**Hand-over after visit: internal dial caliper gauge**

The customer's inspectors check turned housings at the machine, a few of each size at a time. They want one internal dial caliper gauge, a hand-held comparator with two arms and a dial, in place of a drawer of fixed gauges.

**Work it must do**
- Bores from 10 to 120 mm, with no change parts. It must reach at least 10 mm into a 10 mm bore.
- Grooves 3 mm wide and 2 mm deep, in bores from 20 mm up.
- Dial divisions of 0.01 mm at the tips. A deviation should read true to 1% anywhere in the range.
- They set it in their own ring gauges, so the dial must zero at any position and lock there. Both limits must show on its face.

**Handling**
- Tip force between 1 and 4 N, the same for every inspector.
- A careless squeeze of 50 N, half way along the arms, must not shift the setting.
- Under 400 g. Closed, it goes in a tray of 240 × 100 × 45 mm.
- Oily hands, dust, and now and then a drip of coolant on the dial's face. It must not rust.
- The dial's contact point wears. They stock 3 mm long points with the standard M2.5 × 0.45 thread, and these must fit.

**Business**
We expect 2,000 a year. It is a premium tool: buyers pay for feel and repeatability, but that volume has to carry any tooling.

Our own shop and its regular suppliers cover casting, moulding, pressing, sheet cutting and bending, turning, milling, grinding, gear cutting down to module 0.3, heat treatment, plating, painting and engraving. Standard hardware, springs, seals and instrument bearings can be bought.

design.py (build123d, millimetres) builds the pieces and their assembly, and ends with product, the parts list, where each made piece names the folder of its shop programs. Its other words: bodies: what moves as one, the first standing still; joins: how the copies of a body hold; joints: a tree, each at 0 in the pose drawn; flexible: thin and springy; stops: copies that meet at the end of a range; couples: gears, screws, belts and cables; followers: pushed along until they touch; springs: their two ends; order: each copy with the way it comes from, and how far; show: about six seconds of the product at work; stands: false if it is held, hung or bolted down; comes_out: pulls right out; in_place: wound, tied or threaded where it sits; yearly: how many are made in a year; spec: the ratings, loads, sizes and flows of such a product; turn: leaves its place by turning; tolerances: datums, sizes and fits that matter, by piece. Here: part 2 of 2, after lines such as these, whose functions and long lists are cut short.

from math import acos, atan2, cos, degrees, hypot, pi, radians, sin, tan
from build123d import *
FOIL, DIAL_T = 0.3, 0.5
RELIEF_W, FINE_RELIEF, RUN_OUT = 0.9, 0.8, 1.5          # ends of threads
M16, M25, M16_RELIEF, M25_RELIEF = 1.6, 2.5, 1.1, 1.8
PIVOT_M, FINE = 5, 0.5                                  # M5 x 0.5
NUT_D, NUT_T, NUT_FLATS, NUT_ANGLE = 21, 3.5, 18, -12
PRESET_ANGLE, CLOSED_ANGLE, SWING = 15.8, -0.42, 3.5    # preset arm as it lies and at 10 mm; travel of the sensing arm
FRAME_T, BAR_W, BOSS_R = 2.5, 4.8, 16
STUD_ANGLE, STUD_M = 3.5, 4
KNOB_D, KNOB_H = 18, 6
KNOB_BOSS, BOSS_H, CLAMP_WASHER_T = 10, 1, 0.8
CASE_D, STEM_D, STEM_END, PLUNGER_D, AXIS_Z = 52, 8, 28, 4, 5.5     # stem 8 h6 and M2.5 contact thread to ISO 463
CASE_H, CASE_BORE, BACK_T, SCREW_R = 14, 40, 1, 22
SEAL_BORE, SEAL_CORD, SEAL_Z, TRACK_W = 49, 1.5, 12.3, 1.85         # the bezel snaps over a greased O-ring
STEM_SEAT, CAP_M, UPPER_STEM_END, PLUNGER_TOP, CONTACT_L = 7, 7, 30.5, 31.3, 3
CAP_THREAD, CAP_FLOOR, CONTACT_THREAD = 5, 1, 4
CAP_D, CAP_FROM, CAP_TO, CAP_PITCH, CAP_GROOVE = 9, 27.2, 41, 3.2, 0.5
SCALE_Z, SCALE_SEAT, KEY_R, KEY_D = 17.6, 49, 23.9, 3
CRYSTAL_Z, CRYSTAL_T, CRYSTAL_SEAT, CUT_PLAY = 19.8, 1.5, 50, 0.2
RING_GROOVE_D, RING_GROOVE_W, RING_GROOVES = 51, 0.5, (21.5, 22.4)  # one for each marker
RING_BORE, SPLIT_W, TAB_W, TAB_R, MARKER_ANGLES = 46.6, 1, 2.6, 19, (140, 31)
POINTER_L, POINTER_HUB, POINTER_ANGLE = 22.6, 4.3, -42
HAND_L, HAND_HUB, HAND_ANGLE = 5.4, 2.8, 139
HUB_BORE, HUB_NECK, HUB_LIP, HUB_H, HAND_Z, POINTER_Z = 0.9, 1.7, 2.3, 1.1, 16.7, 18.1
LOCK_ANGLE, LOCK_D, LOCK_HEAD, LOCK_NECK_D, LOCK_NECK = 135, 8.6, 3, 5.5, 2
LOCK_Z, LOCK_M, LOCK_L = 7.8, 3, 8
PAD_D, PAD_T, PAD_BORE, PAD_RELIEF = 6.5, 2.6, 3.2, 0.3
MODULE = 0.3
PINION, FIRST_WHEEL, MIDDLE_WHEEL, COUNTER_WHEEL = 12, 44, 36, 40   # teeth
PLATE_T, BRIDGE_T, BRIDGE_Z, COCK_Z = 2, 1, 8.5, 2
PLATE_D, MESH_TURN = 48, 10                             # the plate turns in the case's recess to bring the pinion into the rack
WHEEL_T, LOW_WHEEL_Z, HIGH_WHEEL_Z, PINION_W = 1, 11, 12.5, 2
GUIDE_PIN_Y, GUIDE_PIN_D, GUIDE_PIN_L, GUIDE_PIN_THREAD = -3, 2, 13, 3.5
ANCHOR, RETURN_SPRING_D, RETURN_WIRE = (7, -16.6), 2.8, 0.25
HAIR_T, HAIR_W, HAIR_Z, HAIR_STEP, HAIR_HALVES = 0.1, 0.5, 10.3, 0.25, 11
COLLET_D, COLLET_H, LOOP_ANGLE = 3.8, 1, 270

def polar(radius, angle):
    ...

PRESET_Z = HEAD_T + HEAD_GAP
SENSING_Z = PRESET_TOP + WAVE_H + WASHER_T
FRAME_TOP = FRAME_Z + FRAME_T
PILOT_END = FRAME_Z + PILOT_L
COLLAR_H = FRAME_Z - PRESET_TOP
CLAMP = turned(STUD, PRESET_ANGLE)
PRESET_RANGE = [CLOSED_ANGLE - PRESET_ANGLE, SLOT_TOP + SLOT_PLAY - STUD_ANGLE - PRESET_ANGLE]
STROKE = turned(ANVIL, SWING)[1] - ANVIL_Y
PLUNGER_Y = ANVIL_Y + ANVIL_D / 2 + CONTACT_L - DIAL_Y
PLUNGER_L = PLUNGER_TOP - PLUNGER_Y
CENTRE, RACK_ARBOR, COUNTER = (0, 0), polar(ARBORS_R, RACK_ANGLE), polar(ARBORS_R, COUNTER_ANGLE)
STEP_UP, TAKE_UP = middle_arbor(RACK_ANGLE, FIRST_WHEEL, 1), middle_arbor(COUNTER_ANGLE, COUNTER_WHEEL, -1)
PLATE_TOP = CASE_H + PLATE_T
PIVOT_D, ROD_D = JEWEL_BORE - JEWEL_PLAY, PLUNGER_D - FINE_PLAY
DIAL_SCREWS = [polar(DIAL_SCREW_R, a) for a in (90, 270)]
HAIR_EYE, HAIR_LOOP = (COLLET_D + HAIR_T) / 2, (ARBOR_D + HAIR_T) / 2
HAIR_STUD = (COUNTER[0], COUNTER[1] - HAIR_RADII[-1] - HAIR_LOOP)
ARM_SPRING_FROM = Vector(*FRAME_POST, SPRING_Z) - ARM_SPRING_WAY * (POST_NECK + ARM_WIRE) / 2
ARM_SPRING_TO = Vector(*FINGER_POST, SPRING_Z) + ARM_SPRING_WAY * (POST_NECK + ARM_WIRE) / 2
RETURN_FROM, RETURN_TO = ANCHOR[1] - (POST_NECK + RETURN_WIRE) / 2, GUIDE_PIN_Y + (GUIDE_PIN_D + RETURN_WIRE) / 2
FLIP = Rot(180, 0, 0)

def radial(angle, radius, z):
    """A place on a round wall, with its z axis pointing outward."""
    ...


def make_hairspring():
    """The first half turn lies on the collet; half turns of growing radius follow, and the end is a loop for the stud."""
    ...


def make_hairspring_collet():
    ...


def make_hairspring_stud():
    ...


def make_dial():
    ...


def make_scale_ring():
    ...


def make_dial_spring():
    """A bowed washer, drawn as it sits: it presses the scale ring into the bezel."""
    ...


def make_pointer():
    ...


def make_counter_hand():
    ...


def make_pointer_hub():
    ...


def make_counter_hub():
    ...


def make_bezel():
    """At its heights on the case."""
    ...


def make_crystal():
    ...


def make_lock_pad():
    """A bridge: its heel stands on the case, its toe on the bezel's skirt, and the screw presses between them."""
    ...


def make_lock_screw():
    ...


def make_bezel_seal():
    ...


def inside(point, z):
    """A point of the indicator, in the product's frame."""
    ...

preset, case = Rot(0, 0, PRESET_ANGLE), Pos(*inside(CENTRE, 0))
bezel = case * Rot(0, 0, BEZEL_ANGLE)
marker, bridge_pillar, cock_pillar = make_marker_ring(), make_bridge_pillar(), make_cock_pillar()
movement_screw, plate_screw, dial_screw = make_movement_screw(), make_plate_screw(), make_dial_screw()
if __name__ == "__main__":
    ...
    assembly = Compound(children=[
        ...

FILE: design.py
        case * Pos(*COUNTER, LOW_WHEEL_Z - COLLET_H) * make_hairspring_collet(),  # Hairspring collet-1
        case * Pos(*COUNTER, HAIR_Z) * Rot(0, 0, 90) * FLIP * make_hairspring(),  # Hairspring-1
        case * Pos(*HAIR_STUD, BRIDGE_Z + BRIDGE_T) * make_hairspring_stud(),  # Hairspring stud-1
        case * Pos(0, 0, PLATE_TOP) * make_dial(),  # Dial-1
        *[case * Pos(*p, PLATE_TOP + DIAL_T) * dial_screw for p in DIAL_SCREWS],  # Dial screw

        case * Pos(0, 0, PLATE_TOP) * make_dial_spring(),  # Dial spring-1
        case * Pos(*COUNTER, HAND_Z) * make_counter_hub(),  # Counter hub-1
        case * Pos(*COUNTER, HAND_Z + FOIL) * Rot(0, 0, HAND_ANGLE) * make_counter_hand(),  # Counter hand-1
        case * Pos(0, 0, POINTER_Z) * make_pointer_hub(),  # Pointer hub-1
        case * Pos(0, 0, POINTER_Z + FOIL) * Rot(0, 0, POINTER_ANGLE) * make_pointer(),  # Pointer-1
        bezel * make_bezel(),  # Bezel-1
        bezel * Pos(0, 0, SCALE_Z) * make_scale_ring(),  # Scale ring-1
        bezel * Pos(0, 0, CRYSTAL_Z) * make_crystal(),  # Crystal-1
        case * Pos(0, 0, SEAL_Z) * make_bezel_seal(),  # Bezel seal-1
        *[case * Pos(0, 0, z) * Rot(0, 0, a) * marker for z, a in zip(RING_GROOVES, MARKER_ANGLES)],  # Marker ring
        case * radial(LOCK_ANGLE, CASE_D / 2, LOCK_Z) * make_lock_pad(),  # Lock pad-1
        case * radial(LOCK_ANGLE, CASE_D / 2 + PAD_T, LOCK_Z) * make_lock_screw(),  # Lock screw-1
    ])


def made(name, material, finish, **more):
    return {name: {"folder": name.lower().replace(" ", "_"), "material": material, "finish": finish, **more}}


def thread(male, d, pitch, start, end, at=CENTRE):
    return {"male": male, "d": d, "pitch": pitch, "from": [*at, start], "to": [*at, end]}


def copies(name, first, last):
    return [f"{name}-{i}" for i in range(first, last + 1)]


def put(names, way=None, travel=30):
    return {"put": names, "from": way, "travel": travel} if way else {"put": names}


def hinge(name, at, on="frame", **more):
    return {"name": name, "type": "hinge", "on": on, "moves": name, "at": at, "axis": FRONT, **more}


FRONT, REAR, NORTH, SOUTH, LOCK_WAY = [0, 0, 1], [0, 0, -1], [0, 1, 0], [0, -1, 0], [*polar(1, LOCK_ANGLE), 0]
TOUGH = "alloy steel 42CrMo4"                           # bought tempered to about 30 HRC, and cut so
DUCTILE, BAR, HARD = "stainless steel 304", "stainless steel 303", "stainless steel 420"
ALU_SHEET, ALU_BAR, SOFT_BRASS, BRASS_BAR, BRONZE = "aluminium 5052-H32", "aluminium 6061-T6", "brass C260", "brass C360", "phosphor bronze"
SPRINGY = "stainless spring steel 301"
CHROME, SATIN, BRIGHT, BLACK = "satin chrome", "satin stainless steel", "stainless steel", "#161618 anodised"

product = {
    "name": "Internal dial caliper gauge, 10 to 120 mm",
    "yearly": 2000,
    "pieces": {
        **made("Frame", TOUGH, CHROME),
        **made("Preset arm", TOUGH, CHROME),
        **made("Sensing arm", TOUGH, CHROME),
        **made("Contact pin", HARD, BRIGHT),

        **made("Pivot shaft", TOUGH, CHROME, threads=[thread(True, PIVOT_M, FINE, PILOT_END + RELIEF_W, FRAME_TOP + NUT_T)]),
        **made("Pivot nut", BAR, SATIN, threads=[thread(False, PIVOT_M, FINE, 0, NUT_T)]),
        **made("Pivot bush", BRONZE, "bronze"),
        **made("Cone bush", BRONZE, "bronze"),
        **made("Thrust washer", BRONZE, "bronze"),

        **made("Clamp stud", BAR, BRIGHT, threads=[thread(True, STUD_M, 0.7, COLLAR_H + RUN_OUT, COLLAR_H + FRAME_T + KNOB_H)]),
        **made("Clamp knob", BAR, SATIN, threads=[thread(False, STUD_M, 0.7, 0, KNOB_H)]),
        **made("Anvil post", HARD, BRIGHT),
        **made("Arm post", DUCTILE, BRIGHT, set=True),
        **made("Frame post", DUCTILE, BRIGHT, set=True),
        **made("Arm spring", SPRINGY, BRIGHT),
        **made("Case", ALU_BAR, "black paint"),
        **made("Back", ALU_SHEET, BLACK),
        **made("Lower stem", BAR, BRIGHT),
        **made("Upper stem", BAR, BRIGHT, threads=[thread(True, CAP_M, FINE, CAP_FROM + RELIEF_W - CASE_D / 2, UPPER_STEM_END - CASE_D / 2)]),
        **made("Cap", ALU_BAR, BLACK, threads=[thread(False, CAP_M, FINE, 0, CAP_THREAD)]),
        **made("Plunger", HARD, BRIGHT, threads=[
            thread(False, M25, 0.45, 0, 5), thread(False, M25, 0.45, PLUNGER_L - 5, PLUNGER_L),
            {"male": False, "d": M16, "pitch": 0.35, "from": [-ROD_D / 2, 0, GUIDE_PIN_Y - PLUNGER_Y], "to": [ROD_D / 2, 0, GUIDE_PIN_Y - PLUNGER_Y]}]),
        **made("Guide pin", BAR, BRIGHT, threads=[thread(True, M16, 0.35, -GUIDE_PIN_THREAD, -RELIEF_W)]),
        **made("Contact end", HARD, BRIGHT, threads=[thread(True, M25, 0.45, RELIEF_W, CONTACT_THREAD)]),
        **made("Guide", BRASS_BAR, "brass"),
        **made("Spring anchor", SOFT_BRASS, "brass", set=True),
        **made("Return spring", "spring steel", "steel"),
        **made("Movement plate", BRASS_BAR, "brass", threads=[thread(False, M16, 0.35, 0, PLATE_T, at) for at in DIAL_SCREWS]),
        **made("Bridge", SOFT_BRASS, "brass"),
        **made("Pinion cock", SOFT_BRASS, "brass"),
        **made("Bridge pillar", BRASS_BAR, "brass"),
        **made("Cock pillar", BRASS_BAR, "brass"),
        **made("Rack pinion", HARD, BRIGHT),
        **made("Centre pinion", HARD, BRIGHT),
        **made("Counter arbor", HARD, BRIGHT),
        **made("Middle pinion", HARD, BRIGHT),
        **made("First wheel", BRASS_BAR, "brass"),
        **made("Middle wheel", BRASS_BAR, "brass"),
        **made("Counter wheel", BRASS_BAR, "brass"),
        **made("Hairspring", BRONZE, "bronze", flexible=True),
        **made("Hairspring collet", BRASS_BAR, "brass"),
        **made("Hairspring stud", SOFT_BRASS, "brass", set=True),
        # Dial and scale ring are cut from sheet that is bought painted; their ticks are engraved and filled with black
        **made("Dial", ALU_SHEET, "#ecd22c paint"),
        **made("Scale ring", ALU_SHEET, "#ccd2e0 paint"),
        **made("Dial spring", BRONZE, "bronze", flexible=True),
        **made("Pointer", ALU_SHEET, BLACK),
        **made("Counter hand", ALU_SHEET, BLACK),
        **made("Pointer hub", SOFT_BRASS, "nickel", set=True),
        **made("Counter hub", SOFT_BRASS, "nickel", set=True),
        **made("Bezel", ALU_BAR, BLACK),
        **made("Crystal", "acrylic", "clear"),
        **made("Marker ring", SPRINGY, BRIGHT, flexible=True),
        **made("Lock pad", "acetal (POM)", "black plastic"),
        **made("Lock screw", "free-cutting steel 11SMnPb30", "blackened steel", threads=[thread(True, LOCK_M, 0.5, -LOCK_L, -RUN_OUT)]),
        "Stop screw": {"bought": "ISO4762 M2x3", "finish": "blackened steel"},
        "Case screw": {"bought": "ISO10642 M2x8"},
        "Guide screw": {"bought": "ISO10642 M2x5"},
        "Movement screw": {"bought": "ISO7045 M2x4"},
        "Top screw": {"bought": "ISO7045 M2.5x4"},
        "Plate screw": {"bought": "ISO7045 M2x12"},
        "Dial screw": {"bought": "spectacle screw M1.6 x 3, head 2.5, slotted, stainless", "material": "stainless steel 304",
                       "finish": BRIGHT, "grams": 0.07, "threads": [thread(True, M16, 0.35, 0, -3)]},
        "Clamp washer": {"bought": "ISO7089 M4"},
        "Wave washer": {"bought": "wave spring washer 12 x 18 x 0.2, for 12 mm shaft, 25 N", "material": "spring steel",
                        "finish": "bright steel", "grams": 0.22, "flexible": True},
        "Bezel seal": {"bought": "ORING 49x1.5", "material": "rubber NBR"},
        "Jewel": {"bought": "ruby hole jewel 1 x 2.5 x 1", "material": "glass", "finish": "#a01030 plastic", "grams": 0.02},
    },
    "bodies": {
        "frame": ["Frame-1"],
        "preset": ["Preset arm-1", "Cone bush-1", "Contact pin-1", "Clamp stud-1", "Clamp washer-1"],
        "knob": ["Clamp knob-1"],
        "sensing": ["Sensing arm-1", "Pivot bush-1", "Contact pin-2", "Anvil post-1", "Arm post-1", "Stop screw-1", "Stop screw-2"],
        "plunger": ["Plunger-1", "Contact end-1", "Top screw-1", "Guide pin-1"],
        "pinion": ["Rack pinion-1", "First wheel-1"],
        "step-up": ["Middle pinion-1", "Middle wheel-1"],
        "take-up": ["Middle pinion-2", "Middle wheel-2"],
        "pointer": ["Centre pinion-1", "Pointer hub-1", "Pointer-1"],
        "counter": ["Counter arbor-1", "Counter wheel-1", "Counter hub-1", "Counter hand-1", "Hairspring collet-1", "Hairspring-1"],
        "bezel": ["Bezel-1", "Scale ring-1", "Crystal-1"],
        "low marker": ["Marker ring-1"],
        "high marker": ["Marker ring-2"],
        "lock": ["Lock screw-1"],
    },
    "joins": [
        *[[name, "Preset arm-1", "press"] for name in ("Cone bush-1", "Clamp stud-1")],
        *[[name, "Sensing arm-1", "press"] for name in ("Pivot bush-1", "Anvil post-1")],
        # Tin-silver solder in the unplated seats, at 250 C so that the pins stay hard; the acid flux is washed off
        ["Contact pin-1", "Preset arm-1", "solder"], ["Contact pin-2", "Sensing arm-1", "solder"],
        *[[name, "Case-1", "press"] for name in ("Lower stem-1", "Upper stem-1")],
        *[[name, "Movement plate-1", "press"] for name in
          (*copies("Jewel", 1, 5), *copies("Bridge pillar", 1, 2), *copies("Cock pillar", 1, 2))],
        *[[name, "Bridge-1", "press"] for name in copies("Jewel", 6, 9)],
        ["Jewel-10", "Pinion cock-1", "press"], ["Hairspring collet-1", "Counter arbor-1", "press"],
        ["First wheel-1", "Rack pinion-1", "press"], ["Counter wheel-1", "Counter arbor-1", "press"],
        ["Middle wheel-1", "Middle pinion-1", "press"], ["Middle wheel-2", "Middle pinion-2", "press"],
        ["Pointer hub-1", "Centre pinion-1", "press"], ["Counter hub-1", "Counter arbor-1", "press"],
        ["Frame post-1", "Frame-1", "stake"], ["Arm post-1", "Sensing arm-1", "stake"],
        ["Spring anchor-1", "Movement plate-1", "stake"], ["Hairspring stud-1", "Bridge-1", "stake"],
        ["Pointer hub-1", "Pointer-1", "stake"], ["Counter hub-1", "Counter hand-1", "stake"],
        ["Hairspring-1", "Hairspring collet-1", "solder"],
        ["Crystal-1", "Bezel-1", "glue"],               # cemented all round on its ledge, which seals it
    ],
    "joints": [
        hinge("preset", [0, 0, PRESET_Z], range=PRESET_RANGE, after={"knob": 90}, holds_by=["Clamp washer-1", "Frame-1"]),
        {"name": "knob", "type": "screw", "on": "preset", "moves": "knob", "at": [*CLAMP, FRAME_TOP], "axis": FRONT,
         "pitch": 0.7, "range": [0, 360 * (KNOB_H - CLAMP_WASHER_T) / 0.7], "comes_out": True},
        hinge("sensing", [0, 0, SENSING_Z], range=[0, SWING]),      # set under 22 mm, the gauge closes tip to tip, and cone and clamp take the squeeze
        {"name": "plunger", "type": "slide", "on": "frame", "moves": "plunger", "at": inside(CENTRE, AXIS_Z), "axis": NORTH, "range": [0, STROKE]},
        hinge("pinion", inside(RACK_ARBOR, LOW_WHEEL_Z)),
        hinge("step-up", inside(STEP_UP, HIGH_WHEEL_Z)),
        hinge("pointer", inside(CENTRE, HIGH_WHEEL_Z)),
        hinge("take-up", inside(TAKE_UP, HIGH_WHEEL_Z)),
        hinge("counter", inside(COUNTER, LOW_WHEEL_Z)),
        hinge("bezel", inside(CENTRE, SEAL_Z), after={"lock": 180}, holds_by=["Lock pad-1", "Bezel-1"]),
        hinge("low marker", inside(CENTRE, RING_GROOVES[0]), on="bezel", holds_by=["Marker ring-1", "Bezel-1"]),
        hinge("high marker", inside(CENTRE, RING_GROOVES[1]), on="bezel", holds_by=["Marker ring-2", "Bezel-1"]),
        {"name": "lock", "type": "screw", "on": "frame", "moves": "lock", "at": inside(polar(CASE_D / 2, LOCK_ANGLE), LOCK_Z),
         "axis": LOCK_WAY, "pitch": 0.5, "range": [0, 360 * (LOCK_L - PAD_T) / 0.5], "comes_out": True},
    ],
    "stops": [
        *[{"joint": "preset", "at": end, "between": ["Clamp stud-1", "Frame-1"]} for end in PRESET_RANGE],
        {"joint": "sensing", "at": 0, "between": ["Stop screw-1", "Frame-1"]},
        {"joint": "sensing", "at": SWING, "between": ["Stop screw-2", "Frame-1"]},
    ],
    "followers": [{"joint": "plunger", "between": ["Contact end-1", "Anvil post-1"], "toward": -1}],
    "couples": [
        {"follows": "pinion", "drive": "plunger", "ratio": 360 / (pi * MODULE * PINION), "between": ["Rack pinion-1", "Plunger-1"]},
        {"follows": "step-up", "drive": "pinion", "ratio": -FIRST_WHEEL / PINION, "between": ["Middle pinion-1", "First wheel-1"]},
        {"follows": "pointer", "drive": "step-up", "ratio": -MIDDLE_WHEEL / PINION, "between": ["Centre pinion-1", "Middle wheel-1"]},
        {"follows": "take-up", "drive": "pointer", "ratio": -PINION / MIDDLE_WHEEL, "between": ["Middle wheel-2", "Centre pinion-1"]},
        {"follows": "counter", "drive": "take-up", "ratio": -PINION / COUNTER_WHEEL, "between": ["Counter wheel-1", "Middle pinion-2"]},
    ],
    "springs": [
        {"copy": "Arm spring-1", "from": ["frame", list(ARM_SPRING_FROM)], "to": ["sensing", list(ARM_SPRING_TO)]},
        {"copy": "Return spring-1", "from": ["frame", inside((ANCHOR[0], RETURN_FROM), AXIS_Z)],
         "to": ["plunger", inside((ANCHOR[0], RETURN_TO), AXIS_Z)]},
        {"copy": "Hairspring-1", "from": ["frame", inside((HAIR_STUD[0] + HAIR_LOOP, HAIR_STUD[1]), HAIR_Z)],
         "to": ["counter", inside((COUNTER[0], COUNTER[1] + HAIR_EYE), HAIR_Z)]},
    ],
    "order": [
        {"group": "pinion", "steps": [put(["Rack pinion-1"]), put(["First wheel-1"], FRONT)]},
        {"group": "step-up", "steps": [put(["Middle pinion-1"]), put(["Middle wheel-1"], FRONT)]},
        {"group": "take-up", "steps": [put(["Middle pinion-2"]), put(["Middle wheel-2"], FRONT)]},
        {"group": "hairspring", "steps": [put(["Hairspring collet-1"]), put(["Hairspring-1"], REAR)]},
        {"group": "counter", "steps": [put(["Counter arbor-1"]), put(["Counter wheel-1"], FRONT), put(["@hairspring"], REAR)]},
        {"group": "bridge", "steps": [put(["Bridge-1"]), put(["Hairspring stud-1"], FRONT), put(copies("Jewel", 6, 9), FRONT)]},
        {"group": "cock", "steps": [put(["Pinion cock-1"]), put(["Jewel-10"], FRONT)]},
        {"group": "movement", "steps": [
            put(["Movement plate-1"]), put([*copies("Bridge pillar", 1, 2), *copies("Cock pillar", 1, 2), "Spring anchor-1"], REAR),
            put(copies("Jewel", 1, 5), FRONT),          # pushed home last, to the depth that sets each arbor's end play
            *[put([name], REAR) for name in ("Centre pinion-1", "@step-up", "@take-up", "@pinion", "@counter", "@bridge", "@cock")],
            put(copies("Movement screw", 1, 4), REAR)]},
        {"group": "pointer", "steps": [put(["Pointer-1"]), put(["Pointer hub-1"], FRONT)]},
        {"group": "counter hand", "steps": [put(["Counter hand-1"]), put(["Counter hub-1"], FRONT)]},
        {"group": "bezel", "steps": [                   # each marker is fed into its groove end first, like a spiral retaining ring
            put(["Bezel-1"]), put(["Crystal-1"], FRONT), *[{"put": [name], "in_place": "wound"} for name in copies("Marker ring", 1, 2)]]},
        {"group": "indicator", "steps": [
            put(["Case-1"]), put(["Lower stem-1"], SOUTH), put(["Upper stem-1"], NORTH), put(["Plunger-1"], SOUTH, 70),
            put(["Contact end-1"], SOUTH), put(["Top screw-1"], NORTH), put(["Cap-1"], NORTH),
            {"put": ["Guide pin-1"], "path": [[GUIDE_PIN_THREAD + 0.3, 0, 0], [0, 0, -20]]},
            # The train is turned to wind the hairspring and held, until the plate has been turned into mesh with the rack
            {**put(["@movement"], FRONT), "turn": {"at": inside(CENTRE, CASE_H), "axis": FRONT, "angle": -MESH_TURN}},
            put(copies("Plate screw", 1, 2), REAR),
            {"put": ["Guide-1"], "path": [[1.6, 0, 0], [0, 0, -20]]}, put(copies("Guide screw", 1, 2), FRONT),
            put(["Return spring-1"], REAR), put(["Dial-1"], FRONT), put(copies("Dial screw", 1, 2), FRONT),
            put(["Dial spring-1", "Bezel seal-1"], FRONT), put(["Scale ring-1"], FRONT),
            put(["@counter hand"], FRONT), put(["@pointer"], FRONT), put(["@bezel"], FRONT),
            put(["Lock pad-1"], LOCK_WAY), put(["Lock screw-1"], LOCK_WAY)]},
        {"group": "preset arm", "steps": [
            put(["Preset arm-1"]), put(["Cone bush-1", "Clamp stud-1"], FRONT),
            put(["Contact pin-1"], [*polar(1, 90 + PRESET_ANGLE), 0])]},
        {"group": "sensing arm", "steps": [
            put(["Sensing arm-1"]), put(["Pivot bush-1", "Arm post-1", "Anvil post-1"], FRONT), put(["Contact pin-2"], SOUTH),
            put(copies("Stop screw", 1, 2), FRONT)]},
        put(["Frame-1"]), put(["Frame post-1", "Back-1"], FRONT), put(["@indicator"], FRONT), put(copies("Case screw", 1, 4), REAR),
        *[put([name], REAR) for name in ("Thrust washer-2", "@sensing arm", "Thrust washer-1", "Wave washer-1", "@preset arm", "Pivot shaft-1")],
        put(["Pivot nut-1", "Clamp washer-1"], FRONT), put(["Clamp knob-1"], FRONT), put(["Arm spring-1"], FRONT),
    ],
    "show": [
        {"move": {"knob": 180}, "seconds": 0.4}, {"move": {"preset": 16}, "seconds": 0.8}, {"move": {"preset": -8}, "seconds": 1},
        {"move": {"knob": 0}, "seconds": 0.4}, {"move": {"sensing": SWING}, "seconds": 1.6}, {"move": {"sensing": 0.4}, "seconds": 1.4},
        {"move": {"lock": 180}, "seconds": 0.3}, {"move": {"bezel": 116}, "seconds": 0.7}, {"move": {"lock": 0}, "seconds": 0.3},
    ],
    "tolerances": {name: {"features": [{"at": [0, 0, HUB_H / 2], "size": "H7"}]} for name in ("Pointer hub", "Counter hub")},
    "stands": False,                                    # it is held in the hand
    "spec": {"size": [213, None, None], "mates": [["Plunger-1", "M2.5"]],
             "work": [{"drive": "sensing", "by": "finger", "out": "plunger", "travel": 6}],
             "loads": [{"on": "Contact pin-1", "newtons": 4, "way": SOUTH}, {"on": "Contact pin-2", "newtons": 4, "way": NORTH},
                       {"joint": "sensing", "newtons": 50}]},
}
